**Background**

A regional wildfire service wants to reach brush fires from forest tracks, before its engines can get there. It needs an unmanned multirotor aircraft that carries water and throws it at the fire as a jet. The service repairs its own equipment in a plain workshop with a saw, lathe, mill and TIG welder. Its stations have 300 bar breathing-air compressors.

**Goals**

- Carry 44 litres of water or premix, push it out at 10 bar and empty within two minutes.
- Let the pilot aim the jet in flight from level to straight down. At every aim the water must leave ahead of the rotor discs.
- Hover fully loaded for at least 12 minutes and land with a fifth of the charge left.
- Give at least 1.5 times the take-off weight in thrust.
- If one rotor stops with full tanks, stay in the air until it can land.

**Constraints**

- Travel on a trailer bed 2.0 m wide and 4.6 m long. Two people make it ready without tools.
- Weigh no more than 150 kg ready to fly without water.
- Survive loads of 2 g, from landings with full tanks and from forest tracks, and a 100 N push by hand at the water outlet.
- Let one person change the batteries without tools.
- Let the crew cut the drive power from outside the rotors.
- Work in spray, ash and rain.
- Fill through the service's self-sealing couplings, thread G1/2.
- Volume: 20 aircraft a year.
- Cost: up to €60,000 each to build, with no more than €15,000 of tooling in all.

---

## What a loaded hover asks for

I budget 135 kg dry. The pieces as sized come to about 143 kg, with 7.5 kg of leads, 0.7 kg of compressed air and 44.8 kg of water on top, 196 kg in all. I size everything for about 205 kg, or 2,008 N, which keeps 9 kg in hand, and the sums below take that weight.

The cases that decide sizes are:

- full thrust on one arm
- one rotor stopped with full tanks
- 2 g on the frame
- 100 N at the nozzle
- tank pressure at the relief valve's setting

## One rotor may stop

Yaw balance needs half the lift from each direction of rotation, 1,004 N. With six rotors, a failure leaves two on one hand, and each must give 502 N. With eight, three remain. The opposite rotor gives 294 N and the other two 355 N each. On the other hand the rotors give 355, 355, 147 and 147 N, which balances roll and pitch too.

| Choice | Taken | Rejected, and why |
|---|---|---|
| Rotors | eight of 440 N | six: at least 502 N each after a failure, so 14% more load on every arm |
| Arms | pressed, tapered aluminium box | round tube 60 x 2.5: about the same metal, a quarter of the stiffness; carbon laminate: lighter, but needs moulds and lay-up, against the tooling limit and the service's workshop |
| Transport | four side arms fold | detachable arms: power leads to part on every trip; eight folds: the length already fits |
| Water drive | compressed air | pump: another motor and controller, while the stations already have air |
| Water storage | two side tanks | one central tank: takes the batteries' place |

The motors stand on a 3,000 mm circle, 1,148 mm apart. Propellers of 1,016 mm leave 132 mm between tips. Full thrust is 8 × 440 = 3,520 N, 1.75 times the weight.

At 251 N a rotor needs about 2.8 kW of ideal power, or 4.2 kW at 67% efficiency. At 3,100 rpm that is 13 N m, against 16 N m rated. Full thrust needs 13 × 440/251 = 23 N m, against 25 N m peak. Each rotor turns on two 6003 bearings.

## Arms that carry 440 N and still fold

Each arm, or each length of a folding one, is two 1.5 mm half shells welded along the middle. The weakest skin section is at the 5 mm drain hole, 310 mm out. There 440 N × 1.19 m = 524 N m gives about 42 MPa. Welded 5052 yields from about 65 MPa. The hole lies on the weld, so its notch and fatigue have still to be worked out.

At the hub a milled socket slides between two plates 90 mm apart. The moment of 557 N m becomes 6.2 kN at each plate, shared by four M8 screws.

Unfolded, the aircraft is 3.79 m wide. The side arms have hinges 730 mm out and swing 60° toward their fixed neighbours, which brings the width to about 1.76 m. Spread, the hinge frames butt, and a pull-out lock pin closes the side opposite the pivot. Thrust puts 339 N m / 0.107 m = 3.2 kN across the two lower pin joints. Three disc springs load a friction washer, which is meant to hold the arm where it is let go.

## Water out ahead of the rotors

The foremost disc edge is 1,894 mm from the centre. The nozzle pivots at 2,018 mm, so the jet starts 124 mm ahead even when it points straight down. Its tip then clears the ground by 94 mm.

A 4 mm orifice passes about 28 l/min at 10 bar and recoils with about 21 N. The jet's line crosses the tilt axis, so recoil puts no torque on the servo. The servo lifts about 0.8 kg at roughly 0.08 m, or 0.6 N m, against 2 N m rated. O-ring friction comes on top.

The lance is 20 x 3 tube, held by two clamps and three wire stays. A 100 N push gives at most 72 N m behind the ferrule, or 121 MPa; 6061-T6 yields at about 240 MPa.

Each tank holds about 22 litres. At the 12 bar relief setting its wall bears 1.2 × 138/4 = 41 MPa, against 43 MPa allowed for radiographed seams. The tanks sit level with the centre, so even emptying keeps the balance. Equal hoses feed one manifold.

## A frame round the batteries

Sixteen packs slide into four tiers. Welded tubes carry rack, tanks and hub. A full-power climb puts about 72 MPa in the top cross tubes at their bolt holes. At 2 g the rack bearers see about 68 MPa. Welded 6061 yields at about 110 MPa. Bolts pass the box tubes in welded sleeves, so tightening does not crush the walls.

| Pieces | Material | Process, and what it asks |
|---|---|---|
| Arm half shells | 5052, 1.5 mm | laser, pressed; one die pair per hand serves whole, root and outer lengths |
| Sockets, hinges, motor brackets | 6061 | milled; hinge bores reamed after welding |
| Legs, frame tubes | 6061 | sawn, coped where they meet round legs |
| Skids | 6061 | tube bent at radius 130 |
| Hub plates, gussets | 6061 | laser |
| Hub covers | ASA, 2.5 mm | thermoformed, routed; 3° draft |
| Tanks | 5052, 4 mm | rolled shells, spun heads, welded |
| Rack shelves | 5052, 2 mm | laser and bend |
| Electrical boxes, cradles | PA12 | powder printed; no mould for 20 a year |
| Nozzle, spindle | stainless 303 | turned |
| Bus rings, links | copper | laser, tinned |

Motors, controllers, propellers, packs, valve, servo, air bottle, reducer and avionics are bought.

## Power, leads and the stop

Each tier is one 88.8 V string, and together they hold 10.7 kWh. Hover takes about 415 A. Each string has a 175 A fuse. A latching contactor, rated 500 A continuous, breaks the minus side. A button or a radio stop trips it, and the water valve then shuts.

Two 50 mm² feeds per pole reach copper rings in the hub. Each arm has its own 125 A fuse. Its leads leave through the underside and run below the arm, with a slack loop at each fold.

## Building and servicing it

1. Weld the frame, arms, rack and tanks.
2. Fit skids, manifold, valve and lance.
3. Lay on the lower cover and plate, then the upper plate. Slide in the arms and bolt them.
4. Lower the avionics tray through the hatch.
5. Slide in the rack, then fit boxes, tanks and hoses.
6. Close the cover and mount the bottle.
7. Pin on the outer arms, fit the drives and run the leads.
8. Load the packs. Propellers go on last.

Two captive thumb nuts free each tier of packs. The air bottle is refilled in place.

## Check against the brief

- **44 litres:** met. Each tank holds 22.4 litres to the brim, 44.8 in all, of which the ports' 4 mm lips hold back about 0.2. Shells 10 mm shorter would save 0.2 kg of metal but hold 0.58 litre less a tank, 43.6 in all.
- **10 bar:** not shown yet; the 2.2 litre bottle has only 5% in hand. One of 1.7 litres, about 0.4 kg lighter, would hold 10 bar for five sixths of 43.6 litres of water, then fall to about 8 bar. All 44.8 litres need 1.7 × 6/5 × 44.8/43.6 = 2.1 litres. A full discharge must show that the bottle lasts, since the air cools as it expands.
- **Empty in two minutes:** met, about 95 s.
- **Aim:** met, 10° up to 90° down, at least 124 mm ahead of the discs.
- **12 minutes:** met by calculation, 10.7 × 0.8/36.9 kW = 14 minutes with new packs. Twelve take 9.2 kWh; a loaded hover must show that aged packs still give it.
- **Thrust of 1.5:** met by calculation at 1.75; thrust to be measured.
- **One rotor stopped:** thrust suffices. The hardest-worked motors then take about 7.7 kW, against 5.5 kW continuous, so the pilot sprays the water out, which takes up to 95 s, and lands. How hot the windings get by then is to be worked out and tested.
- **Trailer:** met, about 1.76 by 4.1 m on a bed of 2.0 by 4.6 m.
- **Ready without tools:** pins need none; two-person handling to be tested.
- **150 kg:** missed, 143 + 7.5 + 0.7 = 151 kg, and the tilt servo's clutch comes on top. The leads are 28 m of 16 mm² at 0.19 kg/m, 2.1 m of 50 mm² at 0.55 kg/m and about 1 kg of thinner ones; the bottle's 570 litres of air weigh 0.7 kg. Leads of 10 mm² along the arms, at 0.12 kg/m, would save 21 × 0.07 = 1.5 kg, but tests must first show that they stay cool enough behind 125 A fuses. That leaves about 150 kg before the clutch, so other pieces must get lighter too. Even 151 kg takes packs with dense cells, 2.7 kg each for 30 Ah. Packs of 3.5 kg would add 16 × 0.8 = 12.8 kg and make about 164 kg, the price of aluminium arms and pressure tanks. The dense packs are specified for 10C, or 300 A, against 250 A a string at full thrust. Tests must show that these packs carry full thrust, and the finished aircraft must be weighed.
- **2 g:** to be tested; the frame tubes calculated stay below yield, but legs, skids and tank hangers need their own sums.
- **100 N push:** missed at the tilt servo. With the nozzle level, a push up or down gives 100 N × 0.246 m = 25 N m, against 6 N m stall, so it forces the servo round. A clutch between servo and spindle must slip below 6 N m and catch again in one position only, or the jet could later point back under the rotors; tests must show that it still turns the nozzle against O-ring friction. Only 7 mm lie between spindle and servo, so it has still to be worked out how the clutch joins the two and how far out the servo then stands. The rest is to be tested, chiefly the bonded ferrule.
- **Battery change:** no tools needed; handling to be tested.
- **Stop from outside the rotors:** provided by radio; to be tested.
- **Spray, ash and rain:** the hub covers' joints and the boxes have seals, and the hub drains through eight 32 mm holes in its lower cover; to be tested, also for whether these need screens against ash.
- **Filling:** met, G1/2 coupling.
- **Cost:** not costed. Shared arm dies, thermoformed covers, printed boxes and sawn tube serve it. Before release, an aircraft at 20 a year must be priced against €60,000, and all tooling against €15,000.
- **Repair by the service:** its workshop can make sawn, turned and milled pieces; pressed, bent, rolled, spun, thermoformed, laser-cut and printed ones must come as spares.

The tank wall has little margin, so every tank is proved with water at 16 bar. Port holes, sheet tolerance, thinning of the spun heads and fatigue must first be added to its sum.

The model that follows does not have the tilt servo's clutch or the lighter arm leads yet. Release waits for both, for the other weight savings, and for the sums and tests still open above.

design.py (build123d, millimetres) builds the pieces and their assembly, and ends with product, the parts list, where each made piece names the folder of its shop programs. Its other words: bodies: what moves as one, the first standing still; joins: how the copies of a body hold; joints: a tree, each at 0 in the pose drawn; stops: copies that meet at the end of a range; cables: drawn only; order: each copy with the way it comes from, and how far; show: about six seconds of the product at work; carries: the load of its use; yearly: how many are made in a year; spec: the ratings, loads, sizes and flows of such a product; drives: what moves each axis; tools: tool points with their payload; balances: it walks, flies, swims or balances. Part 1 of 5:

FILE: design.py
import functools
import math

from build123d import *


# ---- Layout: x forward along the lance, y left, z up from the skids' underside
HEADING = Rot(0, 0, 90)  # the whole aircraft is then turned, so that its lance points to +y
MOTOR_R = 1500
BEARINGS = [22.5 + 45 * k for k in range(8)]  # of the eight arms
FOLDS = {2: -1, 3: 1, 6: -1, 7: 1}  # the side arms, and the side on which each has its pivot
HUB_Z, HUB_H = 995, 114  # the hub's underside and height
HUB_MID = HUB_H / 2

# ---- Arm, with x the radius and z above the hub's underside
SKIN = 1.5
ARM_ROOT, ARM_TIP = 278, 1440
ROOT_W, ROOT_H, ROOT_CORNER = 80, 104, 27
ARM_W, ARM_CORNER = 50, 8
FLARE_END = 620  # where the round root has become the flat-sided beam
KEEL_KNEE, KEEL_RISE, KEEL_BEND = 473, 14, 1000  # the underside: where it turns up, by how much, on what radius
BACK_KNEE, BACK_RISE, BACK_BEND = 386, 12, 900  # the top line
TIP_TOP, TIP_BEND = 275, 1300  # where the top line levels off
ARM_ROW = 35  # between the sections of the loft
SEAM = 0.08  # each half of an arm or of the hub's shell stops so far short of the middle
LEAD_X, LEAD_HOLE = 665, 30  # the leads leave the arm through its underside
DRAIN_X, DRAIN_D = 310, 5  # water that gets into an arm leaves it short of the hub
FOLD_X, FOLD_LEAN, FOLD_HALF = 730, 13, 26  # the hinge: radius, lean, length of each frame

# ---- Hub shell
SHELL_T, SHELL_DRAFT, SHELL_EDGE = 2.5, 3, 30
COLLAR_R, COLLAR_W, COLLAR_RUN = 292, 92, 332  # the collars lap over the arms' roots; their reach before trimming
BAY_R, BAY_BLEND = 250, 50  # the wall between two arms, and its blend into them
SEAM_SEAL, COLLAR_SEAL, COLLAR_SEAL_X, COVER_WASHER_T = (8, 2), (10, 4), 280, 1.5  # lap and thickness; width and thickness

# ---- Tanks
TANK_D, TANK_T, TANK_SHELL = 280, 4, 174  # 41 MPa in the wall at the 12 bar relief, against 43 allowed in radiographed seams of 5052
TANK_Y, TANK_Z = 465, 795
HEAD_H, HEAD_KNUCKLE, HEAD_SKIRT = 140, 50, 55  # the long skirt keeps the girth seam 39 from the hanger
HEAD_X = TANK_SHELL / 2 + HEAD_H - TANK_T  # inside of the crown
BOSS_D, BOSS_HOLE, BOSS_H, BOSS_IN = 40, 28, 8, 8  # the ports' welded bosses
BAFFLE_T, BAFFLE_NOTCH, BAFFLE_HOLE, BAFFLE_RING = 1.5, 90, 50, 85
HANGER_W, HANGER_T, HANGER_BOLTS = 160, 4, 110
STRAP_X, STRAP_W, STRAP_T = 92, 64, 5
CRADLE_CHEEK, CRADLE_FOOT, CRADLE_BAR, CRADLE_BAR_Y, CRADLE_SEAT, CRADLE_WINDOW = 6, 6, 20, 265, 110, (44, 16, 44)  # the window: its middle and size
G12, G12_PITCH, G12_CORE, G12_LONG = 20.955, 1.814, 19.1, 13  # ISO 228 G1/2; every pipe thread is sealed and clocked with anaerobic sealant, which is not drawn
G14, G14_PITCH, G14_CORE = 13.157, 1.337, 11.8  # ISO 228 G1/4
G34 = 26.441  # ISO 228 G3/4, of the same pitch as G1/2
CLEAR = {3: 3.4, 4: 4.5, 5: 5.5, 6: 6.6, 8: 9}  # ISO 273 medium
PILOT = 3.2  # for 4.2 thread-forming screws
SHIM = 1  # between two weldments; thinner or more shims take up what the welding leaves
M4_THREAD, LEAD_IN = 10, 0.5  # depth of the blind M4 holes; chamfer on spigots and seats

# ---- Inside the hub, all
PLATE_T, PLATE_GAP, PLATE_BAY, PLATE_BLEND = 3, 9, 232, 40
SOCKET_IN, SOCKET_W, SOCKET_H, SOCKET_FLANGE = 197, 54, 90, 6
PLATE_REACH = ARM_ROOT - SOCKET_FLANGE  # a socket slides in between the plates until its flange butts on their tongues
SOCKET_WINDOW, SOCKET_SIDE_R, SOCKET_SIDE_HOLE = (46, 68, 9), 235, 50
INNER_SCREWS, OUTER_SCREWS, ACCESS_D = [(207, 0), (224, 0)], [(252, -15), (252, 15)], 32  # a key reaches each past the frame's tubes
SOCKET_HOLES = INNER_SCREWS + OUTER_SCREWS
SPIGOT, SPIGOT_PLAY = 8, 0.2
DECK_Z = HUB_Z + PLATE_GAP + PLATE_T  # top of the lower plate
ROOF_Z = DECK_Z + SOCKET_H  # underside of the upper plate
PILLAR_D, PILLAR_Y, PILLAR_THREAD = 16, 110, 16
SPACER_D, SPACER_NECK, SPACER_STEP = 24, 16, 3.7
NOTCH_W, NOTCH_TURN = 26, 22.5  # turned so far, the tray's ears lift out through the hatch
CLINCH_HOLE = 8.7  # for M6 clinch nuts
HATCH_D, FEED_Y, FEED_HOLE, FEED_BORE = 224, 200, 44, 38
LIGHTENING_D, LIGHTENING_R = 44, 195
CARRIER_R, CARRIER_H, CARRIER_SCREW_R, BARRIER_W, CARRIER_DRAIN = (74, 134), 12, 104, 4, 4
BUS_R, BUS_W, BUS_T, BUS_PIN = {"plus": 120, "minus": 88}, 24, 3, 8
BUS_Z = DECK_Z + CARRIER_H + BUS_T
BUS_SCREWS = [45, 135, 225, 315]
FEED_BEARINGS = {"plus": 270, "minus": 90}
PLUG_L, PLUG_W, PLUG_H, PLUG_LEAD, FEED_PITCH, FEED_TERMINAL = 48, 20, 24, 14, 22, (18, 42, 18)
ROTOR_FUSE_AT, ROTOR_FUSE = (166, 9.2), (56, 18, 38)
LUGS, LUG_NECK, WAVE_T = {"String": (15, 2.5, 9, 30), "Feed": (20, 3.5, 14, 37)}, 13, 0.5  # tubular lugs M8 for 16 and 50 mm2: palm, its thickness, barrel, reach
TRAY_D, TRAY_T, TRAY_HOLE, TRAY_EAR, DAMPER_R, DAMPER, DAMPER_D = 216, 2, 26, 20, 124, 20, 12  # the tray swings at about 20 Hz, under half the rotors' hover speed
TRAY_Z = ROOF_Z - DAMPER  # its top
TRAY_SLOTS = [(-75, 0), (75, 0)]
BOARD_AF, BOARD_T, BOARD_LIFT, BOARD_SCREW_R, BOARD_PLUG_R = 132, 1.6, 25, 58, 57
BOARD_Z = DECK_Z + BOARD_LIFT
CONTROLLER, RADIO, CONVERTER = (85, 44, 18), (70, 44, 18), (62, 42, 16)
RADIO_AT, CONVERTER_AT = (0, 62), [(-36, -58), (36, -58)]

# ---- Folding hinge, with x along the arm and z along the pins
FRAME_W, FRAME_H, FRAME_WINDOW = 54, 119.5, (41, 96, 10)  # as high as a lock pin of 120 grips; spread, the frames butt, which lines up the lock's bores
PIN_D, PIN_V, KNUCKLE_R, LOCK_GRIP, LOCK_TIP = 10, 38, 10, 120, 9.6
PIN_PLAY, PIN_HEAD, PIN_L, PIN_THREAD, PIN_BUSH = 0.05, (16, 7), 25, 13, (12, 12)  # ISO 7379 shoulder screw; ISO 3547 bush, in a bore reamed after welding
KNUCKLE_H, FRICTION_T, KNUCKLE_PLAY = 12.2, 1, 0.3  # the upper pivot brakes the fold; the lower one has play, and its nut seats on the pin's shoulder
DISC, DISCS = (16, 8.2, 0.9, 1), 3  # DIN 2093 A16, nested and greased, each pressed from 1.25 to 1
ROOT_BAND = (FRAME_H / 2 - KNUCKLE_H, FRAME_H / 2)
ROOT_BANDS = {end: ROOT_BAND for end in (1, -1)}  # how far the upper (1) and the lower knuckles (-1) lie from the frame's middle
OUTER_BANDS = {end: (ROOT_BAND[0] - gap - KNUCKLE_H, ROOT_BAND[0] - gap) for end, gap in ((1, FRICTION_T), (-1, KNUCKLE_PLAY))}
FOLD_RANGE, TAIL, PARK, PARK_D, PARK_R = 60, 25, 17, 10.2, 9  # folded, the lock pin goes in a hole so far behind the pivot

# ---- Arm tip and rotor
BRACKET_D, BRACKET_H, BRACKET_BLEND = 70, 32, 60
BRACKET_Z = TIP_TOP - BRACKET_H
MOTOR_PCD, MOTOR_PILOT, MOTOR_CBORE = 50, 30, (11, 20)  # six M6
BRACKET_POCKET, BRACKET_SLOT, NECK_HOLES = (62, 17, 6.5), (16, 56), (24, 14)  # lightening: diameter, flat, corner; width, reach; radius, diameter
NECK_D, NECK_H, NECK_BORE, NECK_PILOT = 68, 20, 24, 2
MOTOR_Z = TIP_TOP + NECK_H
MOTOR_D, MOTOR_H, MOTOR_RING = 170, 50, (7, 43)
STATOR_D, STATOR_BORE, STATOR_Z, STATOR_SLOTS = 152, 112, (14, 36), 24
MOTOR_BEARINGS, MOTOR_SHAFT = (6, 26), 17  # 6003
ADAPTER_D, ADAPTER_H, ADAPTER_PILOT, ADAPTER_RECESS, ADAPTER_PIN = 60, 14, 20, 4, 8
ADAPTER_HOLES, BELL_NOTCHES = (21, 12), (28, 6, 1, 11, 27)  # radius and diameter; count, width, depth, from, to
PROP_D, PROP_PITCH, PROP_HUB, PROP_HUB_H, PROP_BORE, PROP_PCD = 1016, 406, 62, 18, 10, 32  # 40 x 16 inch: 251 N at 3100 rpm in loaded hover, 440 N at 4200
PROP_ROWS = [(18, 48, 0.32), (50, 54, 0.26), (100, 76, 0.16), (170, 90, 0.12), (260, 82, 0.1), (360, 66, 0.09), (450, 48, 0.09), (492, 32, 0.09), (508, 14, 0.12)]  # radius, chord, thickness
PROP_PLATE_D, PROP_PLATE_T = 54, 4
BLADE_BEARINGS = [20, 15, 55, 138, 18, 78, 166, 40]
ESC_X, ESC_L, ESC_W, ESC_H = 1490, 92, 66, 48
ESC_HOLES = [(x, v) for x in (1456, 1524) for v in (-14, 14)]
LEAD_PLUG, LEAD_PLUG_V, LEAD_TURN_X = (13, 36), 7.5, 1350  # single-pole plugs, which pass grommet and saddles one after the other
LIGHT_X, LIGHT_Z, LIGHT = 1325, 247, (62, 42, 18)
SADDLE_X, SADDLE, SADDLE_WINDOW = (870, 1080, 1290), (14, 28, 18), (22, 14)
STUD_X, STUD_Z, STUD_D, STUD_L = 1200, 239, 16, 14
STUD_FOOT, STUD_GROOVE = (26, 2), (4, 6, 10)  # the foot spreads the load on the skin; the groove: from, width, waist

# ---- Landing frame
SKID_D, SKID_T, SKID_Y, SKID_BEND = 31.75, 1.6, 490, 130  # 1 1/4 inch tube
SKID_HEEL, SKID_TOE = (-700, 16, 165), (670, 29, 200)  # where each end turns up, by how much, how long
LEG_D, LEG_T, LEG_X, LEG_SPLAY, LEG_DRAIN = 35, 2.5, 360, 9, 3
SHOE_W, SHOE_H, SHOE_T, SHOE_L, SHOE_AHEAD, SHOE_MITRE, SHOE_BOLTS = 40, 30, 3, 96, 18, 30, 40
SKID_SLEEVE_L = SHOE_W - 2 * SHOE_T - 0.2  # the bolts clamp the shoe on these sleeves, and leave the thin tube round
SLEEVE_D, SLEEVE_T, SLEEVE_L, SLEEVE_BOLT = 40, 2.3, 55, 35
GUSSET_T, GUSSET_H, GUSSET_L, LUG_Z, LUG_L, LUG_H, EYE = 4, 48, 42, 170, 34, 56, 8
TOP_X, TOP_W, TOP_H, TOP_T, TOP_HALF = 235, 40, 30, 2.5, 362
TOP_Z = HUB_Z - TOP_H
BEAM_W, BEAM_T, BEAM_HALF = 30, 3, 548
WAIST_Z, WAIST_W, WAIST_H, WAIST_T = 400, 20, 40, 2
BEARER, BEARER_T, BEARER_HALF = 30, 2, 442
KEEL_W, KEEL_H, KEEL_T = 50, 25, 2.5
KEEL_Z = WAIST_Z - WAIST_H / 2
SLEEVE_HOLE = {8: 15, 6: 11}  # a bolt passes a tube in a sleeve
TIE_W, TIE_T, LEG_TIES, LANCE_TIES = 4.8, 1.2, (90, 280, 540, 800), range(450, 1500, 250)
SKID_TAPES, TOE_TAPE, TAPE, LEG_AERIAL = (500, 600), 70, (19, 0.25), (70, 260, 8, 5)  # the aerial: from, to, width, thickness

# ---- Battery rack
POST, POST_Y, POST_THREAD = 18, 178, 20
RACK_Z = WAIST_Z + WAIST_H / 2 + BEARER
TIERS = [464 + 125 * k for k in range(4)]  # the shelves' top faces
RAIL_H, RAIL_T, RAIL_DROP, RAIL_HOLE_Z, RAIL_HOLES = 20, 8, 4, 8, (72, 112, 198)  # the screws in a rail end 2 short of the face that leads the packs
SHELF_T, SHELF_BEND, SHELF_LIP, SHELF_HEM, SHELF_WINDOW = 2, 2, 54, 13, (190, 58)
SHELF_X, SHELF_Y = TOP_X + POST / 2, POST_Y - POST / 2
PACK_W, PACK_H, PACK_PITCH, PACK_REAR = 82, 108, 85, -268
GUIDE = (460, 12, 2)  # between the packs, which it leads within 0.5
PACK_YS = [PACK_PITCH * (k - 1.5) for k in range(4)]
HANDLE, HANDLE_Z, HANDLE_T = (22, 66, 16), 97, 6
PACK_PLUG, PACK_PLUG_Z, PACK_NOSE, NOSE_LEAD, PLUG_SCREW_Y = (22, 76, 26), 32, (24, 56, 22), 3, 33.5  # a pack slides onto its plug; upside down it stops 18 short
PAD, PAD_SQUEEZED, PAD_UP = (6, 9), 4, 3  # a foam strip on each lip keeps the packs against their bar
BAR_D, BAR_T, BAR_HALF, BAR_Z, BAR_HEAD = 20, 2, 195, 35, (18, 10)
BAR_STUD, BAR_PILOT, BAR_THREAD, BAR_GROOVE = (35, 18), 10, 20, (22.5, 9, 1.15)  # the stud's length, and how far it stands out; the groove is for DIN 6799 9
BAR_X = PACK_REAR - BAR_D / 2
BOX, BOX_WALL, BOX_FLOOR, BOX_LID_T, BOX_CORNER = (140, 166, 68), 3, 4, 2, 7
BOX_X, BOX_Z = -(RAIL_HOLES[1] + RAIL_HOLES[2]) / 2, (TIERS[1] + TIERS[2]) / 2 + RAIL_HOLE_Z
BOX_SCREWS = [(s * (RAIL_HOLES[2] - RAIL_HOLES[1]) / 2, t * (TIERS[2] - TIERS[1]) / 2) for s in (-1, 1) for t in (-1, 1)]
LID_SCREWS = [(s * (BOX[0] / 2 - BOX_CORNER), t * (BOX[1] / 2 - BOX_CORNER)) for s in (-1, 1) for t in (-1, 1)]
# Inside a box, u runs forward, v up and w out from its back
POLE_US, STRING_V, FUSE_HOLES, TERMINAL_H, TERMINAL_BOSS, CORNER_W = (-48, -16, 16, 48), -32, 51, 20, 20, 50
INSERT, INSERT_HEAD = (9.6, 12.7), (12.6, 1.35)  # headed heat-set insert M8: links and fuses are clamped on its head, clear of the plastic; its knurl, 10 across, is melted into the boss and drawn at the hole's size
FEED_V, FEED_US = STRING_V + FUSE_HOLES, POLE_US[:2]
LINK_W, LINK_T, FUSE, FUSE_BLADE = 22, 4, (19, 27, 11), (16, 68, 2)
SEATS = {(1, "String"): LINK_T, (1, "Feed"): LINK_T, (-1, "String"): FUSE_BLADE[2], (-1, "Feed"): FUSE_BLADE[2] + LINK_T}  # what lies under a lug, in the left box and in the right
GLANDS, SIGNAL_VS, SIGNAL_W, DATA_GLAND = {"String": 16, "Feed": 20, "Signal": 12}, (-36, -58), 48, (-32, 52)
GLAND_SIZES, GLAND_WALL = {12: (15, 21, 7, 18, 5), 16: (19, 23, 7, 22, 5), 20: (24, 27, 9, 26, 6)}, 2  # EN 62444: flats, height, thread, and the nut's flats and height
GASKET_T, GASKET_SQUEEZED, GASKET_W, LID_STOP = 3, 2, 5, 6.5
CONTACTOR_AT, CONTACTOR, CONTACTOR_SCREWS, BOX_BOSS = (36, 22, 35), (58, 72), [(-1, -4), (24, 66)], 10
CONTACTOR_POLES = [(POLE_US[2], STRING_V), (POLE_US[1], FEED_V)]
DRIVER_AT, DRIVER, RECEIVER_AT, RECEIVER, TAP_AT, TAP = (-38, -6.5), (54, 26, 22), (0, -62), (46, 24, 12), (16, 48), (40, 24, 42)
SWITCH_V, SWITCH_D = -58, 16  # the stop button in the left lid, the key switch in the right

# ---- Gas bottle and aerials
BOTTLE_D, BOTTLE_Z, BOTTLE_X, BOTTLE_NECK = 96, 1232, (-261, 175), 15
STAND_X, STAND_W, STAND_FOOT, STAND_PAD = 108, 16, (160, 120), (24, 4, 18)  # the pad: width, thickness, from screw to strut
RING_R, STAND_LUG, STAND_SLIT, STRUT_D, STRUT_T = 54, (9, 16), 4, 12, 2
LINER_T, LINER_SQUEEZED = 1.5, 1.2  # lets the bottle swell as it is filled
REDUCER_D, REDUCER_L = 36, 56
REDUCER_X = BOTTLE_X[1] + BOTTLE_NECK
WHIP_AT, WHIP_L = (-70, 63), 230
GNSS_ARMS, GNSS_X, GNSS = (1, 8), 720, (46, 34, 12)  # 550 apart on the front arms, under open sky, they give the heading too

# ---- Valve, lance and nozzle
LANCE_Z, LANCE_D, LANCE_T = 340, 20, 3  # the wall bears a hand's push at the nozzle
MANIFOLD, MANIFOLD_UNDER, MANIFOLD_THREAD, KEEL_BOLT_Y = 50, 18, 14, 16
MANIFOLD_PORTS = [*((way, G12, G12_CORE, G12_PITCH) for way in ((0, 1, 0), (0, -1, 0), (-1, 0, 0))), ((1, 0, 0), G14, G14_CORE, G14_PITCH)]  # the way in, thread, core, pitch
VALVE_L, BALL_X, BALL_D, VALVE_BORE = 76, 38, 26, 15
UNION_HEX, UNION_SOCKET = 14, 18
CLAMP_XS, CLAMP_L, CLAMP_GAP, CAP_H = (175, 275), 24, 1, 15
STAY_PLATE_T, STAY_HUB_D, STAY_EAR_W, STAY_EARS = 4, 40, 18, (90, 210, 330)
STAY_R, STAY_BEND, STAY_TURN, STAY_EAR_L = 21, 4, 65, 14  # each ear is bent into the line of its stay
RIGGING, SHACKLE = (9, 100), (11, 3.5)  # a stay's rigging screw; the radius and wire of its shackle, which is drawn as a ring
STRAINER_D, STRAINER_X = 44, 1608
FERRULE, FERRULE_COLLAR, FERRULE_GRIP, FERRULE_PLAY, FERRULE_STUB, FERRULE_RELIEF, HOOK_HOLE = (28, 62), (36, 10), 55, 0.1, 18, (23.8, 3), 4
FERRULE_X = STRAINER_X - STAY_PLATE_T
LANCE_END = FERRULE_X - FERRULE[1] + FERRULE_GRIP
SWIVEL_X, PIVOT_X, SWIVEL_H, SWIVEL_W, WATERWAY = 1862, 2018, 44, 28, 12
SPINDLE_D, SPINDLE_PLAY, SPINDLE_FLANGE, SPINDLE_PCD, SPINDLE_WAIST, SPINDLE_TAIL = 20, 0.08, (40, 4), 30, (17, 8), 10
PORT_RECESS, PORT_RAMP = (21.2, 12.4), 14  # keeps the O-rings off the waterway's edge, and leads them back into the bore
SEAL_AT, SEAL_GROOVE, SEAL_LEAD, THRUST_T, DRIVE_SLOT = 10, (16.8, 2.7), 0.8, 1, (4, 4)
BLOCK_END, BLOCK_SLOT = 2172, (52, 12, 3)
BLOCK_Y = -SWIVEL_W - THRUST_T
NOZZLE_L, NOZZLE_D, NOZZLE_COLLAR, NOZZLE_THREAD, ORIFICE = 92, 16, (22, 10, 19), (16, 1.5, 20), 4  # 28 litres a minute at 10 bar
NOZZLE_BORE, NOZZLE_LAND, NOZZLE_RELIEF, NOZZLE_SEAT = 10, 12, (13.7, 3), 17  # an O-ring lies between the relief and the seat
SERVO_EARS, SERVO_Y = [(x, z) for x in (-34.85, 14.65) for z in (-5, 5)], 41  # standard servo, 49.5 x 10
MOUNT_SCREWS = [(-54, -15), (-54, 15)]
HOSE_D, HOSE_BORE, BARB, BARB_RIDGE, BARB_L, ELBOW, GAS_D, GAS_BORE = 20, 13, 10, 14.2, 20, 24, 8, 5
FILL_PIPE, FILL_COUPLING = 110, 62
RADAR_X, RADAR, CAMERA = -200, (70, 50, 20), (44, 30, 30)
CAMERA_AHEAD, CAMERA_BOLT = (12, 0, 20), 30  # from the skid's tip
AIM_X, AIM_CAMERA = 110, (30, 22, 22)  # a second camera tilts with the nozzle

# ---- Cables
POWER_D, STRING_D, FEED_D, PHASE_D, SIGNAL_D, COAX_D, STAY_D = 8.5, 9, 14, 6, 4, 3, 2
CONDUIT_D = 12
LEAD_OFF, LEG_LEAD = 3, 38  # a lead's middle from the tube that it is tied to; its bearing on the leg, inward from the front

BASE, TOP = (Align.CENTER, Align.CENTER, Align.MIN), (Align.CENTER, Align.CENTER, Align.MAX)


def sin(degrees):
    return math.sin(math.radians(degrees))


def cos(degrees):
    return math.cos(math.radians(degrees))


def tan(degrees):
    return math.tan(math.radians(degrees))


def polar(r, bearing, v=0):
    """The point at radius r on that bearing, v to its left."""
    return r * cos(bearing) - v * sin(bearing), r * sin(bearing) + v * cos(bearing)


def at(point, way=(0, 0, 1), across=None):
    """A place at that point, with its z along way."""
    return Location(Plane(tuple(point), x_dir=across, z_dir=tuple(way)))


def rims(builder, d):
    """The round edges of that diameter, from the bottom up."""
    return builder.edges().filter_by(GeomType.CIRCLE).filter_by(lambda e: abs(2 * e.radius - d) < 0.01).sort_by(Axis.Z)


def corners(x, y):
    return [(s * x, t * y) for s, t in ((1, 1), (-1, 1), (-1, -1), (1, -1))]


BEAM_X, SOCKET_BOLT_Y = polar(OUTER_SCREWS[0][0], BEARINGS[1], OUTER_SCREWS[0][1])  # the tank beams lie under one screw of each side socket
CROSS_BOLTS = [polar(r, BEARINGS[0], v) for r, v in OUTER_SCREWS]  # and the top cross tubes under two of each front and rear one
PILLARS, SOCKET_BOLTS = corners(BEAM_X, PILLAR_Y), [p for xy in ((BEAM_X, SOCKET_BOLT_Y), *CROSS_BOLTS) for p in corners(*xy)]
LEG_W = (TOP_Z - SKID_D / 2) / cos(LEG_SPLAY)  # from the skid's axis to the top frame, in the plane of a pair of legs
LEG_RAKE = math.degrees(math.atan2(LEG_X - TOP_X, LEG_W))
SHOE_TOP = SKID_D / 2 + SHOE_T


def side_plane(side):
    """The plane of one skid and its two legs: x along the skid, z up the legs."""
    return Pos(0, side * SKID_Y, SKID_D / 2) * Rot(side * LEG_SPLAY, 0, 0)


def leg_place(end, side):
    """A leg's foot, with z up its axis."""
    return side_plane(side) * Pos(end * (LEG_X - SHOE_TOP * tan(LEG_RAKE)), 0, SHOE_TOP) * Rot(0, -end * LEG_RAKE, 0)


def leg_at(z):
    """x and y of the front left leg's axis at height z."""
    w = (z - SKID_D / 2) / cos(LEG_SPLAY)
    return LEG_X - w * tan(LEG_RAKE), SKID_Y - w * sin(LEG_SPLAY)


WAIST_X, WAIST_Y = leg_at(WAIST_Z)
TOP_Y = leg_at(TOP_Z)[1]


def ramp(x, knee, rise, radius):
    """Height at x of a level line that turns up by rise at knee, through an arc."""
    lead = radius * tan(rise / 2)
    if x >= knee + lead * cos(rise):
        return (x - knee) * tan(rise)
    return radius - math.sqrt(radius**2 - max(x - knee + lead, 0) ** 2)


def keel(x):
    return HUB_MID - ROOT_H / 2 + ramp(x, KEEL_KNEE, KEEL_RISE, KEEL_BEND)


def back(x):
    root = HUB_MID + ROOT_H / 2
    crest = BACK_KNEE + (TIP_TOP - root) / tan(BACK_RISE)
    return root + ramp(x, BACK_KNEE, BACK_RISE, BACK_BEND) if x < FOLD_X else TIP_TOP - ramp(-x, -crest, BACK_RISE, TIP_BEND)


def arm_row(x, inset=0.0):
    """Underside, top, half width and corner radius of the arm at x, inset from its skin."""
    t = min(max((x - COLLAR_R) / (FLARE_END - COLLAR_R), 0), 1)
    flare = 1 - t * t * (3 - 2 * t)
    slant = lambda line: inset * math.hypot(1, line(x + 0.5) - line(x - 0.5))
    return keel(x) + slant(keel), back(x) - slant(back), (ARM_W + (ROOT_W - ARM_W) * flare) / 2 - inset, ARM_CORNER + (ROOT_CORNER - ARM_CORNER) * flare - inset


def arm_curve(x, side, inset, seam):
    """Half the section at x, from the lower seam round that side to the upper one."""
    z0, z1, half, r = arm_row(x, inset)
    at, k = lambda y, z: Vector(x, side * y, z), r * (1 - cos(45))
    return [Edge.make_line(at(seam, z0), at(half - r, z0)), Edge.make_three_point_arc(at(half - r, z0), at(half - k, z0 + k), at(half, z0 + r)),
            Edge.make_line(at(half, z0 + r), at(half, z1 - r)), Edge.make_three_point_arc(at(half, z1 - r), at(half - k, z1 - k), at(half - r, z1)),
            Edge.make_line(at(half - r, z1), at(seam, z1))]


def arm_loft(x0, x1, side, outer=0.0, inner=SKIN, seam=0.0):
    """One side of the arm from x0 to x1: the wall between two insets, or with no inner one, all that lies inside the outer."""
    count, sections = round((x1 - x0) / ARM_ROW), []
    for x in (x0 + (x1 - x0) * k / count for k in range(count + 1)):
        out = arm_curve(x, side, outer, seam)
        if inner is None:
            sections.append(Wire([*out, Edge.make_line(out[-1] @ 1, out[0] @ 0)]))
        else:
            inside = arm_curve(x, side, inner, seam)
            sections.append(Wire([*out, Edge.make_line(out[-1] @ 1, inside[-1] @ 1), *inside[::-1], Edge.make_line(inside[0] @ 0, out[0] @ 0)]))
    return Solid.make_loft(sections)


FOLD_Z = (keel(FOLD_X) + back(FOLD_X)) / 2
FOLD_AT = Pos(FOLD_X, 0, FOLD_Z) * Rot(0, -FOLD_LEAN, 0)  # x along the arm, z along the pins
ARM_SPANS = {"whole": (ARM_ROOT, ARM_TIP), "root": (ARM_ROOT, FOLD_X), "outer": (FOLD_X, ARM_TIP)}


def under_arm(x):
    """A place on the arm's straight underside: x along it, z into the arm."""
    return Pos(x, 0, keel(x)) * Rot(0, -KEEL_RISE, 0)


def arm_half(span, side):
    with BuildPart() as half:
        add(arm_loft(*ARM_SPANS[span], side, seam=SEAM))
        if span != "whole":
            with Locations(FOLD_AT):
                Box(2 * FOLD_HALF, 2 * ROOT_W, 2 * ROOT_H, mode=Mode.SUBTRACT)
        if span != "outer":
            with Locations(under_arm(LEAD_X)):
                Cylinder(LEAD_HOLE / 2, 4 * SKIN, mode=Mode.SUBTRACT)
            with Locations((DRAIN_X, 0, keel(DRAIN_X))):
                Cylinder(DRAIN_D / 2, 4 * SKIN, mode=Mode.SUBTRACT)
    return half.part


def make_arm_left():
    return arm_half("whole", 1)


def make_arm_right():
    return arm_half("whole", -1)


def make_arm_root_left():
    return arm_half("root", 1)


def make_arm_root_right():
    return arm_half("root", -1)


def make_outer_arm_left():
    return arm_half("outer", 1)


def make_outer_arm_right():
    return arm_half("outer", -1)


def star(bay, width, reach, blend):
    """The hub's outline: eight tongues out to reach, and between them flats at radius bay."""
    with BuildSketch() as outline:
        RegularPolygon(bay, 8, major_radius=False, rotation=22.5)
        with PolarLocations(0, 4, BEARINGS[0], 180):
            Rectangle(2 * reach, width)
        fillet([v for v in outline.vertices() if math.hypot(v.X, v.Y) < reach - 1], blend)
    return outline.sketch


@functools.cache
def hub_body(inset):
    """Half the hub from its parting up, inset from the skin; the collars run on past their mouths."""
    with BuildPart() as body:
        extrude(star(BAY_R - inset, COLLAR_W - 2 * inset, COLLAR_RUN, BAY_BLEND + inset), HUB_MID - inset, taper=SHELL_DRAFT)
        rim = body.edges().group_by(Axis.Z)[-1]
        fillet([e for e in rim if math.hypot(e.center().X, e.center().Y) < COLLAR_RUN - 5], SHELL_EDGE - inset)
    return body.part


def hub_shell(holes):
    with BuildPart() as shell:
        with BuildSketch(Plane.XY.offset(SEAM)):
            RegularPolygon(COLLAR_R, 8, major_radius=False)
        extrude(amount=HUB_H)
        add(hub_body(0), mode=Mode.INTERSECT)
        add(hub_body(SHELL_T), mode=Mode.SUBTRACT)
        for x, y, d in holes:
            with Locations((x, y, HUB_MID)):
                Cylinder(d / 2, 4 * SHELL_T, mode=Mode.SUBTRACT)
    return shell.part


def head_curve(inset):
    """A torispherical head from its skirt to its crown, as (radius, height), inset from the outside."""
    a, b = TANK_D / 2 - HEAD_KNUCKLE, HEAD_H - HEAD_SKIRT - HEAD_KNUCKLE
    crown = HEAD_KNUCKLE + (a * a + b * b) / (2 * b)
    turn = math.degrees(math.acos(a / (crown - HEAD_KNUCKLE)))
    knuckle = lambda t: (a + (HEAD_KNUCKLE - inset) * cos(t), HEAD_SKIRT + (HEAD_KNUCKLE - inset) * sin(t))
    dome = lambda t: ((crown - inset) * cos(t), HEAD_H - crown + (crown - inset) * sin(t))
    return [(TANK_D / 2 - inset, 0), knuckle(0), knuckle(turn / 2), knuckle(turn), dome(45 + turn / 2), (0, HEAD_H - inset)]


def make_tank_head():
    with BuildPart() as head:
        with BuildSketch(Plane.XZ):
            with BuildLine():
                out, inside = ([(r, HEAD_H - TANK_T - z) for r, z in head_curve(inset)] for inset in (0, TANK_T))
                for p in (out, inside):
                    Line(p[0], p[1])
                    ThreePointArc(*p[1:4])
                    ThreePointArc(*p[3:6])
                Line(out[0], inside[0])
                Line(out[-1], inside[-1])
            make_face()
        revolve(axis=Axis.Z)
    return head.part


# ---- Hub

SHELL_HOLE = SPACER_NECK + 1
UPPER_SHELL_HOLES = [*((x, y, SHELL_HOLE) for x, y in corners(*STAND_FOOT)), (*WHIP_AT, CLEAR[8])]
LOWER_SHELL_HOLES = [*((x, y, SHELL_HOLE) for x, y in PILLARS + [polar(r, b, v) for b in BEARINGS for r, v in OUTER_SCREWS]), *((0, s * FEED_Y, FEED_BORE + 4) for s in (1, -1)),
                     *((*polar(sum(r for r, _ in INNER_SCREWS) / 2, b), ACCESS_D) for b in BEARINGS)]  # the holes for the key drain the hub too
CARRIER_SCREWS = [polar(CARRIER_SCREW_R, b + 11.25) for b in BUS_SCREWS]
BOARD_SCREWS = [polar(BOARD_SCREW_R, b) for b in BUS_SCREWS]
DAMPERS = [polar(DAMPER_R, 90 * k) for k in range(4)]


def make_upper_shell():
    return hub_shell(UPPER_SHELL_HOLES)


def make_lower_shell():
    return hub_shell(LOWER_SHELL_HOLES)


def eared(d, ear):
    """A disc with an ear out to each damper."""
    with BuildSketch() as outline:
        Circle(d / 2)
        with PolarLocations(0, 2, 0, 180):
            SlotCenterToCenter(2 * DAMPER_R, ear)
        fillet([v for v in outline.vertices() if math.hypot(v.X, v.Y) < d / 2 + 1], 5)
    return outline.sketch


def hub_plate(holes, hatch=False):
    with BuildPart() as plate:
        with BuildSketch():
            add(star(PLATE_BAY, SOCKET_W, PLATE_REACH, PLATE_BLEND))
            with Locations([*PILLARS, *(polar(r, b, v) for b in BEARINGS for r, v in SOCKET_HOLES)]):
                Circle(CLEAR[8] / 2, mode=Mode.SUBTRACT)
            for places, d in holes:
                with Locations(places):
                    Circle(d / 2, mode=Mode.SUBTRACT)
            if hatch:
                add(eared(HATCH_D, NOTCH_W).rotate(Axis.Z, NOTCH_TURN), mode=Mode.SUBTRACT)
        extrude(amount=PLATE_T)
    return plate.part


def make_lower_plate():
    return hub_plate([([(0, FEED_Y), (0, -FEED_Y)], FEED_HOLE), ([polar(LIGHTENING_R, b) for b in (0, 45, 135, 180, 225, 315)], LIGHTENING_D), (CARRIER_SCREWS, CLEAR[4]), (BOARD_SCREWS, CLEAR[3]), ([(0, 0)], 2 * LIGHTENING_D)])


def make_upper_plate():
    return hub_plate([([polar(LIGHTENING_R, 90 * k) for k in range(4)], LIGHTENING_D), (DAMPERS, CLEAR[4]), (corners(*STAND_FOOT), CLINCH_HOLE)], hatch=True)


def make_root_socket():
    """Built at its radius, about the hub's mid height."""
    flange = ARM_ROOT - SOCKET_FLANGE
    inset = SKIN + SPIGOT_PLAY
    with BuildPart() as socket:
        with BuildSketch(Plane.YZ.offset(SOCKET_IN)):
            Rectangle(SOCKET_W, SOCKET_H)
        extrude(amount=flange - SOCKET_IN)
        chamfer(socket.edges().group_by(Axis.X)[0], LEAD_IN)
        with BuildSketch(Plane.YZ.offset(flange)):
            RectangleRounded(ROOT_W, ROOT_H, ROOT_CORNER)
        extrude(amount=SOCKET_FLANGE)
        with BuildSketch(Plane.YZ.offset(ARM_ROOT)):
            RectangleRounded(ROOT_W - 2 * inset, ROOT_H - 2 * inset, ROOT_CORNER - inset)
        extrude(amount=SPIGOT)
        chamfer(socket.edges().group_by(Axis.X)[-1], LEAD_IN)
        with BuildSketch(Plane.YZ.offset(ARM_ROOT)):
            RectangleRounded(ROOT_W - 10, ROOT_H - 10, ROOT_CORNER - 5)
        extrude(amount=SPIGOT, mode=Mode.SUBTRACT)
        with BuildSketch(Plane.YZ.offset(SOCKET_IN)):
            RectangleRounded(*SOCKET_WINDOW)
        extrude(amount=ARM_ROOT - SOCKET_IN, mode=Mode.SUBTRACT)
        with Locations([(r, v, 0) for r, v in SOCKET_HOLES]):
            Cylinder(4, SOCKET_H, mode=Mode.SUBTRACT)
        with Locations((SOCKET_SIDE_R, 0, 0)):
            Cylinder(SOCKET_SIDE_HOLE / 2, SOCKET_W, rotation=(90, 0, 0), mode=Mode.SUBTRACT)
    return socket.part


def make_hub_pillar():
    with BuildPart() as pillar:
        Cylinder(PILLAR_D / 2, SOCKET_H, align=BASE)
        chamfer(pillar.edges().filter_by(GeomType.CIRCLE), LEAD_IN)
        for z, way in ((0, 1), (SOCKET_H, -1)):
            with Locations(at((0, 0, z), (0, 0, way))):
                Cylinder(4, PILLAR_THREAD, align=BASE, mode=Mode.SUBTRACT)
                Cylinder(3.4, PILLAR_THREAD + 3, align=BASE, mode=Mode.SUBTRACT)
    return pillar.part


def bush(steps, bore):
    """Turned steps (diameter, length) up from z = 0, round one bore."""
    with BuildPart() as part:
        z = 0
        for d, length in steps:
            with Locations((0, 0, z)):
                Cylinder(d / 2, length, align=BASE)
            z += length
        Cylinder(bore / 2, z, align=BASE, mode=Mode.SUBTRACT)
    return part.part


def make_shell_spacer():
    return bush([(SPACER_D, PLATE_GAP - SPACER_STEP), (SPACER_NECK, SPACER_STEP)], CLEAR[8])


def make_hub_sleeve():
    return bush([(SPACER_NECK, PLATE_GAP)], CLEAR[8])


def bus_pins(pole):
    """Where the plugs and the feed terminal stand in a ring."""
    return [polar(BUS_R[pole], b) for b in BEARINGS] + [polar(BUS_R[pole], FEED_BEARINGS[pole], s * FEED_PITCH / 2) for s in (-1, 1)]


def bus_ring(pole):
    with BuildPart() as ring:
        with BuildSketch():
            Circle(BUS_R[pole] + BUS_W / 2)
            Circle(BUS_R[pole] - BUS_W / 2, mode=Mode.SUBTRACT)
            with Locations(bus_pins(pole)):
                Circle(BUS_PIN / 2 + 0.1, mode=Mode.SUBTRACT)
            with Locations([polar(BUS_R[pole], b) for b in BUS_SCREWS]):
                Circle(CLEAR[4] / 2, mode=Mode.SUBTRACT)
        extrude(amount=BUS_T)
    return ring.part


def make_plus_ring():
    return bus_ring("plus")


def make_minus_ring():
    return bus_ring("minus")


def make_bus_carrier():
    inner, outer = CARRIER_R
    with BuildPart() as carrier:
        with BuildSketch():
            Circle(outer)
            Circle(inner, mode=Mode.SUBTRACT)
        extrude(amount=CARRIER_H)
        with BuildSketch(Plane.XY.offset(3)):  # hollow under the plugs, between four ribs
            Circle(outer - 4)
            Circle(inner + 4, mode=Mode.SUBTRACT)
            with PolarLocations(CARRIER_SCREW_R, 4, BUS_SCREWS[0]):
                Rectangle(outer - inner, 14, mode=Mode.SUBTRACT)
            with Locations(CARRIER_SCREWS):
                Circle(6, mode=Mode.SUBTRACT)
        extrude(amount=CARRIER_H, mode=Mode.SUBTRACT)
        with Locations([at((0, 0, CARRIER_DRAIN), way) for way in ((1, 0, 0), (0, 1, 0))]):
            Cylinder(CARRIER_DRAIN / 2, 2 * outer + 2, mode=Mode.SUBTRACT)
        with BuildSketch():  # a wall between the poles
            Circle(CARRIER_SCREW_R + BARRIER_W / 2)
            Circle(CARRIER_SCREW_R - BARRIER_W / 2, mode=Mode.SUBTRACT)
        extrude(amount=CARRIER_H + BUS_T)
        with Locations(CARRIER_SCREWS):
            Cylinder(PILOT / 2, CARRIER_H - 1.5, align=BASE, mode=Mode.SUBTRACT)
        with Locations([(*polar(r, b), 1.5) for r in BUS_R.values() for b in BUS_SCREWS]):
            Cylinder(PILOT / 2, CARRIER_H, align=BASE, mode=Mode.SUBTRACT)
    return carrier.part


def make_avionics_tray():
    with BuildPart() as tray:
        with BuildSketch():
            add(eared(TRAY_D, TRAY_EAR))
            with Locations(DAMPERS):
                Circle(CLEAR[4] / 2, mode=Mode.SUBTRACT)
            with Locations(TRAY_SLOTS):
                SlotOverall(2 * TRAY_HOLE, TRAY_HOLE, rotation=90, mode=Mode.SUBTRACT)
        extrude(amount=TRAY_T)
    return tray.part


def make_payload_board():
    with BuildPart() as board:
        with BuildSketch():
            RegularPolygon(BOARD_AF / 2, 8, major_radius=False)
            with Locations(BOARD_SCREWS):
                Circle(1.6, mode=Mode.SUBTRACT)
        extrude(amount=BOARD_T)
    return board.part


# ---- Hinges and arm tips


def spigot_size(x, lean=0):
    """Width and height of a spigot that enters the arm's section at x."""
    z0, z1, half, _ = arm_row(x, SKIN + SPIGOT_PLAY)
    return round(2 * half, 1), round((z1 - z0) * cos(lean) - 0.2, 1)


def park_hole(way):
    """From the pivot to a frame's hole for the lock pin when folded."""
    return polar(-PARK, -FOLD_RANGE if way > 0 else 0)


def hinge_frame(way, bands):
    """The frame that lies toward way along the arm, with knuckles in a band above and a band below its middle."""
    pin_side, (park_x, park_v) = PIN_V - FRAME_W / 2, park_hole(way)
    with BuildPart() as frame:
        with Locations((way * FOLD_HALF / 2, 0, 0)):
            Box(FOLD_HALF, FRAME_W, FRAME_H)
        with BuildSketch(Plane.YZ.offset(way * FOLD_HALF)):
            RectangleRounded(*spigot_size(FOLD_X + way * FOLD_HALF + SPIGOT * (way > 0), FOLD_LEAN), ARM_CORNER - 1)
        extrude(amount=way * SPIGOT)
        chamfer(frame.edges().group_by(Axis.X)[-1 if way > 0 else 0], LEAD_IN)
        with BuildSketch(Plane.YZ):
            RectangleRounded(*FRAME_WINDOW)
        extrude(amount=way * (FOLD_HALF + SPIGOT), mode=Mode.SUBTRACT)
        with BuildSketch(Plane.XY.offset(bands[1][0]), Plane.XY.offset(-bands[-1][1])):
            with Locations((0, PIN_V)):
                Circle(KNUCKLE_R)
            with Locations((park_x, PIN_V + park_v)):
                Circle(PARK_R)
            if way > 0:  # the tail lands on the root frame at the end of the fold
                Polygon((0, FRAME_W / 2), (FOLD_HALF, FRAME_W / 2), (KNUCKLE_R * cos(45), PIN_V + KNUCKLE_R * sin(45)), (0, PIN_V), align=None)
                tail = [polar(u, -FOLD_RANGE, v) for u, v in ((1, 0.1 - KNUCKLE_R), (-9, -pin_side), (-TAIL, -pin_side), (-TAIL, 0), (-PARK, PARK_R - 0.1), (0, KNUCKLE_R - 0.1))]
                Polygon(*((u, PIN_V + v) for u, v in tail[::-1]), align=None)
                heel = [(0, 0), polar(KNUCKLE_R - 0.1, 240), (-3, -KNUCKLE_R), (0, -KNUCKLE_R)]  # a flat, where the cutter can't follow the knuckle up to the frame
                Polygon(*((u, PIN_V + v) for u, v in heel), align=None)
            else:
                Polygon((0, FRAME_W / 2), (0, PIN_V + KNUCKLE_R - 0.1), (-PARK, PIN_V + PARK_R - 0.1), (-FOLD_HALF, PIN_V), (-FOLD_HALF, FRAME_W / 2), align=None)
            with Locations((0, PIN_V)):
                Circle(PIN_BUSH[0] / 2, mode=Mode.SUBTRACT)
            with Locations((park_x, PIN_V + park_v)):
                Circle(PARK_D / 2, mode=Mode.SUBTRACT)
            mirror(about=Plane.XZ)
        extrude(amount=KNUCKLE_H)
        for d in (PIN_BUSH[0], PARK_D):
            chamfer(rims(frame, d)[:2] + rims(frame, d)[-2:], LEAD_IN)
    return frame.part


def make_root_hinge():
    return hinge_frame(-1, ROOT_BANDS)


def make_outer_hinge():
    return hinge_frame(1, OUTER_BANDS)


MOTOR_SCREWS = [polar(MOTOR_PCD / 2, 60 * k) for k in range(6)]
PROP_SCREWS = [polar(PROP_PCD / 2, 45 + 90 * k) for k in range(4)]


def make_motor_bracket():
    """Built about the motor's axis, with its underside on z = 0."""
    heel = ARM_TIP - MOTOR_R
    z0, z1, _, _ = arm_row(ARM_TIP, SKIN)
    (across, flat, corner), (width, reach) = BRACKET_POCKET, BRACKET_SLOT
    with BuildPart() as bracket:
        with BuildSketch() as plan:
            Circle(BRACKET_D / 2)
            with Locations((heel / 2, 0)):
                Rectangle(-heel, ARM_W)
            fillet([v for v in plan.vertices() if heel + 1 < v.X < 0 and abs(v.Y) > 1], BRACKET_BLEND)
        extrude(amount=BRACKET_H)
        with BuildSketch(Plane.YZ.offset(heel)):
            with Locations((0, (z0 + z1) / 2 - BRACKET_Z)):
                RectangleRounded(*spigot_size(ARM_TIP), ARM_CORNER - 1)
        extrude(amount=-SPIGOT)
        chamfer(bracket.edges().group_by(Axis.X)[0], LEAD_IN)
        with BuildSketch() as pocket:
            Circle(across / 2)
            with Locations((flat, 0)):
                Rectangle(across, across, align=(Align.MIN, Align.CENTER), mode=Mode.SUBTRACT)
            fillet([v for v in pocket.vertices() if abs(v.Y) > 1], corner)
            SlotCenterPoint((-reach / 2, 0), (-width / 2, 0), width)
        extrude(amount=MOTOR_CBORE[1], mode=Mode.SUBTRACT)
        Cylinder(MOTOR_PILOT / 2, BRACKET_H, align=BASE, mode=Mode.SUBTRACT)
        chamfer(rims(bracket, MOTOR_PILOT)[-1], LEAD_IN)
        with Locations(MOTOR_SCREWS):
            Cylinder(CLEAR[6] / 2, BRACKET_H, align=BASE, mode=Mode.SUBTRACT)
            Cylinder(MOTOR_CBORE[0] / 2, MOTOR_CBORE[1], align=BASE, mode=Mode.SUBTRACT)
        with Locations([(x - MOTOR_R, v) for x, v in ESC_HOLES]):
            Cylinder(2, M4_THREAD, align=BASE, mode=Mode.SUBTRACT)
            Cylinder(1.65, M4_THREAD + 2, align=BASE, mode=Mode.SUBTRACT)
    return bracket.part


def make_motor_spacer():
    with BuildPart() as spacer:
        with Locations((0, 0, -NECK_PILOT)):
            Cylinder(MOTOR_PILOT / 2 - 0.05, NECK_H + 2 * NECK_PILOT, align=BASE)
        chamfer(spacer.edges().filter_by(GeomType.CIRCLE), LEAD_IN)
        Cylinder(NECK_D / 2, NECK_H, align=BASE)
        Cylinder(NECK_BORE / 2, 3 * NECK_H, mode=Mode.SUBTRACT)
        with Locations(MOTOR_SCREWS):
            Cylinder(CLEAR[6] / 2, NECK_H, align=BASE, mode=Mode.SUBTRACT)
        with PolarLocations(NECK_HOLES[0], 6, 30):
            Cylinder(NECK_HOLES[1] / 2, NECK_H, align=BASE, mode=Mode.SUBTRACT)
    return spacer.part


def make_propeller_adapter():
    with BuildPart() as adapter:
        Cylinder(PROP_BORE / 2 - 0.05, ADAPTER_H + ADAPTER_PIN, align=BASE)
        chamfer(adapter.edges().group_by(Axis.Z)[-1], LEAD_IN)
        Cylinder(ADAPTER_D / 2, ADAPTER_H, align=BASE)
        Cylinder(ADAPTER_PILOT / 2, ADAPTER_RECESS, align=BASE, mode=Mode.SUBTRACT)
        chamfer(rims(adapter, ADAPTER_PILOT)[0], LEAD_IN)
        with Locations(PROP_SCREWS):
            Cylinder(CLEAR[6] / 2, ADAPTER_H, align=BASE, mode=Mode.SUBTRACT)
        with PolarLocations(ADAPTER_HOLES[0], 4):
            Cylinder(ADAPTER_HOLES[1] / 2, ADAPTER_H, align=BASE, mode=Mode.SUBTRACT)
    return adapter.part


def make_propeller_plate():
    with BuildPart() as plate:
        with BuildSketch():
            Circle(PROP_PLATE_D / 2)
            Circle(PROP_BORE / 2, mode=Mode.SUBTRACT)
            with Locations(PROP_SCREWS):
                Circle(CLEAR[6] / 2, mode=Mode.SUBTRACT)
        extrude(amount=PROP_PLATE_T)
    return plate.part


def make_cable_saddle():
    with BuildPart() as saddle:
        Box(*SADDLE, align=TOP)
        fillet(saddle.edges().filter_by(Axis.X).group_by(Axis.Z)[0], 5)
        with BuildSketch(Plane.YZ):
            with Locations((0, -SADDLE[2] / 2)):
                RectangleRounded(*SADDLE_WINDOW, 3)
        extrude(amount=SADDLE[0], both=True, mode=Mode.SUBTRACT)
    return saddle.part


def make_tie_stud():
    """Takes the strap that holds a folded arm for transport."""
    with BuildPart() as stud:
        Cylinder(STUD_D / 2, STUD_L, align=BASE)
        chamfer(stud.edges().group_by(Axis.Z)[-1], 1)
        Cylinder(STUD_FOOT[0] / 2, STUD_FOOT[1], align=BASE)
        with BuildSketch(Plane.XY.offset(STUD_GROOVE[0])):
            Circle(STUD_D / 2)
            Circle(STUD_GROOVE[2] / 2, mode=Mode.SUBTRACT)
        extrude(amount=STUD_GROOVE[1], mode=Mode.SUBTRACT)
    return stud.part


# ---- Landing frame

SKID_BOLT_XS = [end * LEG_X + SHOE_AHEAD + s * SHOE_BOLTS / 2 for end in (-1, 1) for s in (-1, 1)]


def skid_tip(end):
    """An end of the skid, with z pointing out of the tube."""
    x, angle, length = SKID_TOE if end > 0 else SKID_HEEL
    return at((x + end * length * cos(angle), 0, length * sin(angle)), (end * cos(angle), 0, sin(angle)), (0, 1, 0))


def make_skid():
    with BuildPart() as skid:
        with BuildLine() as path:
            FilletPolyline(skid_tip(-1).position, (SKID_HEEL[0], 0, 0), (SKID_TOE[0], 0, 0), skid_tip(1).position, radius=SKID_BEND)
        with BuildSketch(Plane(skid_tip(-1))):
            Circle(SKID_D / 2)
            Circle(SKID_D / 2 - SKID_T, mode=Mode.SUBTRACT)
        sweep(path=path.line)
        with Locations([at((x, 0, 0), (0, 1, 0)) for x in SKID_BOLT_XS]):
            Cylinder(SLEEVE_HOLE[6] / 2, 2 * SKID_D, mode=Mode.SUBTRACT)
        with Locations(skid_tip(1) * at((0, 0, -CAMERA_BOLT), (1, 0, 0))):
            Cylinder(CLEAR[4] / 2, 2 * SKID_D, mode=Mode.SUBTRACT)
    return skid.part


def make_shoe():
    """A channel that straddles the skid, with its back on z = 0."""
    with BuildPart() as shoe:
        with BuildSketch(Plane.XZ):
            Trapezoid(SHOE_L, SHOE_H, 90 - SHOE_MITRE, align=(Align.CENTER, Align.MIN))
        extrude(amount=SHOE_W / 2, both=True)
        with Locations((0, 0, SHOE_T)):
            Box(SHOE_L, SHOE_W - 2 * SHOE_T, SHOE_H, align=BASE, mode=Mode.SUBTRACT)
        with Locations([at((s * SHOE_BOLTS / 2, 0, SHOE_TOP), (0, 1, 0)) for s in (-1, 1)]):
            Cylinder(CLEAR[6] / 2, SHOE_W, mode=Mode.SUBTRACT)
    return shoe.part


LEG_L = (LEG_W - SHOE_TOP) / cos(LEG_RAKE)


def leg_cut(end, side, z):
    """In a leg's own axes: the plane of its shoe (z = 0) or of the top frame."""
    turn = Rot(0, end * LEG_RAKE, 0) * Rot(-side * LEG_SPLAY * bool(z), 0, 0)
    return Plane(Pos(0, 0, z) * turn)


def leg(end, side):
    with BuildPart() as tube:
        with BuildSketch(Plane.XY.offset(-LEG_D)):
            Circle(LEG_D / 2)
            Circle(LEG_D / 2 - LEG_T, mode=Mode.SUBTRACT)
        extrude(amount=LEG_L + 2 * LEG_D)
        split(bisect_by=leg_cut(end, side, 0), keep=Keep.TOP)
        split(bisect_by=leg_cut(end, side, LEG_L), keep=Keep.BOTTOM)
        with Locations(at((0, 0, SLEEVE_BOLT), (0, 1, 0))):  # a rear leg is bolted in its sleeve; in a front leg the hole drains the weldment
            Cylinder((CLEAR[6] if end < 0 else LEG_DRAIN) / 2, LEG_D + 2, mode=Mode.SUBTRACT)
    return tube.part


def make_front_left_leg():
    return leg(1, 1)


def make_front_right_leg():
    return leg(1, -1)


def make_rear_left_leg():
    return leg(-1, 1)


def make_rear_right_leg():
    return leg(-1, -1)


def make_foot_sleeve():
    with BuildPart() as sleeve:
        with BuildSketch(Plane.XY.offset(SLEEVE_L)):
            Circle(SLEEVE_D / 2)
            Circle(SLEEVE_D / 2 - SLEEVE_T, mode=Mode.SUBTRACT)
        extrude(amount=-2 * SLEEVE_L)
        split(bisect_by=leg_cut(-1, 1, 0), keep=Keep.TOP)
        with Locations(at((0, 0, SLEEVE_BOLT), (0, 1, 0))):
            Cylinder(CLEAR[6] / 2, SLEEVE_D + 2, mode=Mode.SUBTRACT)
    return sleeve.part

def gusset(lean):
    """Stands on the x axis against a tube that leans by lean toward it."""
    with BuildPart() as plate:
        with BuildSketch():
            top = GUSSET_H * tan(lean)
            Polygon((0, 0), (GUSSET_L, 0), (GUSSET_L, 6), (top + 6, GUSSET_H), (top, GUSSET_H), align=None)
            with Locations((GUSSET_L * 0.4, GUSSET_H * 0.3)):
                Circle(EYE / 2, mode=Mode.SUBTRACT)
        extrude(amount=GUSSET_T)
    return plate.part


def make_front_gusset():
    return gusset(-LEG_RAKE)


def make_rear_gusset():
    return gusset(LEG_RAKE)


def make_lug():
    """An eye that stands on its edge along x."""
    with BuildPart() as lug:
        with BuildSketch() as outline:
            Trapezoid(LUG_H, LUG_L, 62, align=(Align.CENTER, Align.MIN))
            fillet(outline.vertices().group_by(Axis.Y)[-1], 9)
            with Locations((0, LUG_L - 12)):
                Circle(EYE / 2, mode=Mode.SUBTRACT)
        extrude(amount=GUSSET_T)
    return lug.part


def box_tube(w, h, wall, length, down=(), across=(), d=SLEEVE_HOLE[8]):
    """Lies along x about its middle; holes at (x, y) down through it and at x across it."""
    with BuildPart() as tube:
        with BuildSketch(Plane.YZ):
            RectangleRounded(w, h, wall + 0.5)
            RectangleRounded(w - 2 * wall, h - 2 * wall, 0.5, mode=Mode.SUBTRACT)
        extrude(amount=length / 2, both=True)
        for place in [*(Pos(x, y) for x, y in down), *(at((x, 0, 0), (0, 1, 0)) for x in across)]:
            with Locations(place):
                Cylinder(d / 2, w + h, mode=Mode.SUBTRACT)
    return tube.part


POST_HOLES = [(s * POST_Y, 0) for s in (-1, 1)]
TUBES = {  # width, height, wall, length, holes down, holes across, their size
    "Top cross tube": (TOP_W, TOP_H, TOP_T, 2 * TOP_HALF, POST_HOLES + [(s * y, TOP_X - x) for s in (-1, 1) for x, y in CROSS_BOLTS]),
    "Top stub": (BEAM_W, TOP_H, BEAM_T, TOP_X - TOP_W / 2 - BEAM_X - BEAM_W / 2),
    "Top tie": (BEAM_W, TOP_H, BEAM_T, 2 * BEAM_X - BEAM_W),
    "Tank beam": (BEAM_W, TOP_H, BEAM_T, 2 * BEAM_HALF, [(s * y, 0) for s in (-1, 1) for y in (PILLAR_Y, SOCKET_BOLT_Y)], [s * TANK_Y + t * HANGER_BOLTS / 2 for s in (-1, 1) for t in (-1, 1)]),
    "Rack bearer": (BEARER, BEARER, BEARER_T, 2 * BEARER_HALF, POST_HOLES),
    "Keel": (KEEL_W, KEEL_H, KEEL_T, 2 * WAIST_X - WAIST_W, [(x, s * KEEL_BOLT_Y) for x in (0, *CLAMP_XS) for s in (-1, 1)], (), SLEEVE_HOLE[6]),
}


def sleeve(bolt, length):
    outside = SLEEVE_HOLE[bolt] - 0.2
    with BuildPart() as part:
        add(bush([(outside, length)], CLEAR[bolt]))
        chamfer(rims(part, outside)[0], LEAD_IN)
    return part.part


def make_tube_sleeve():
    return sleeve(8, TOP_H)


def make_keel_sleeve():
    return sleeve(6, KEEL_H)


def make_skid_sleeve():
    return sleeve(6, SKID_SLEEVE_L)


def make_top_cross_tube():
    return box_tube(*TUBES["Top cross tube"])


def make_top_stub():
    return box_tube(*TUBES["Top stub"])


def make_top_tie():
    return box_tube(*TUBES["Top tie"])


def make_tank_beam():
    return box_tube(*TUBES["Tank beam"])


def make_rack_bearer():
    return box_tube(*TUBES["Rack bearer"])


def make_keel():
    return box_tube(*TUBES["Keel"])


WAIST_SIDE, WAIST_CROSS = Pos(0, WAIST_Y, WAIST_Z), Pos(WAIST_X, 0, WAIST_Z) * Rot(0, 0, -90)
COPES = {"side": (WAIST_X, [WAIST_SIDE.inverse() * leg_place(end, 1) for end in (-1, 1)]), "cross": (WAIST_Y, [WAIST_CROSS.inverse() * leg_place(1, side) for side in (1, -1)])}


def waist_tube(kind):
    half, legs = COPES[kind]
    with BuildPart() as tube:
        add(box_tube(WAIST_W, WAIST_H, WAIST_T, 2 * half - LEG_D / 2))
        with Locations(legs):
            Cylinder(LEG_D / 2, LEG_L, align=BASE, mode=Mode.SUBTRACT)
    return tube.part


def make_waist_side_tube():
    return waist_tube("side")


def make_waist_cross_tube():
    return waist_tube("cross")


TOE = side_plane(-1) * skid_tip(1)
CAMERA_AT = TOE.inverse() * Pos(TOE.position + CAMERA_AHEAD)  # in the holder: the back of the camera, level and looking along x
HOLDER_D = SKID_D + 6


def make_camera_holder():
    """Built on the skid's tip: a cup over the tube, and a level hood for the camera."""
    length, w, h = CAMERA
    with BuildPart() as holder:
        with Locations((0, 0, 4)):
            Cylinder(HOLDER_D / 2, 54, align=TOP)
        with Locations(CAMERA_AT * Pos(length / 2, 0, 0)):
            Box(length + 24, w + 6, h + 6)
        with Locations(CAMERA_AT * Pos(length, 0, 0)):
            Box(2 * length, w + 0.4, h + 0.4, mode=Mode.SUBTRACT)
        with Locations(CAMERA_AT * at((0, 0, h / 2 - 5), (-1, 0, 0))):
            Cylinder(3, length, align=BASE, mode=Mode.SUBTRACT)  # for the lead
        Cylinder(SKID_D / 2 + 0.15, 60, align=TOP, mode=Mode.SUBTRACT)
        with Locations(at((0, 0, -CAMERA_BOLT), (1, 0, 0))):
            Cylinder(CLEAR[4] / 2, HOLDER_D + 2, mode=Mode.SUBTRACT)
    return holder.part


# ---- Rack

POST_Z = RACK_Z + SHIM
POST_L = TOP_Z - SHIM - POST_Z


def make_rack_post():
    with BuildPart() as post:
        Box(POST, POST, POST_L, align=BASE)
        for z, way in ((0, 1), (POST_L, -1)):
            with Locations(at((0, 0, z), (0, 0, way))):
                Cylinder(4, POST_THREAD, align=BASE, mode=Mode.SUBTRACT)
                Cylinder(3.4, POST_THREAD + 4, align=BASE, mode=Mode.SUBTRACT)
        with Locations([at((0, 0, z + BAR_Z - POST_Z), (1, 0, 0)) for z in TIERS]):
            Cylinder(3, POST, mode=Mode.SUBTRACT)
    return post.part
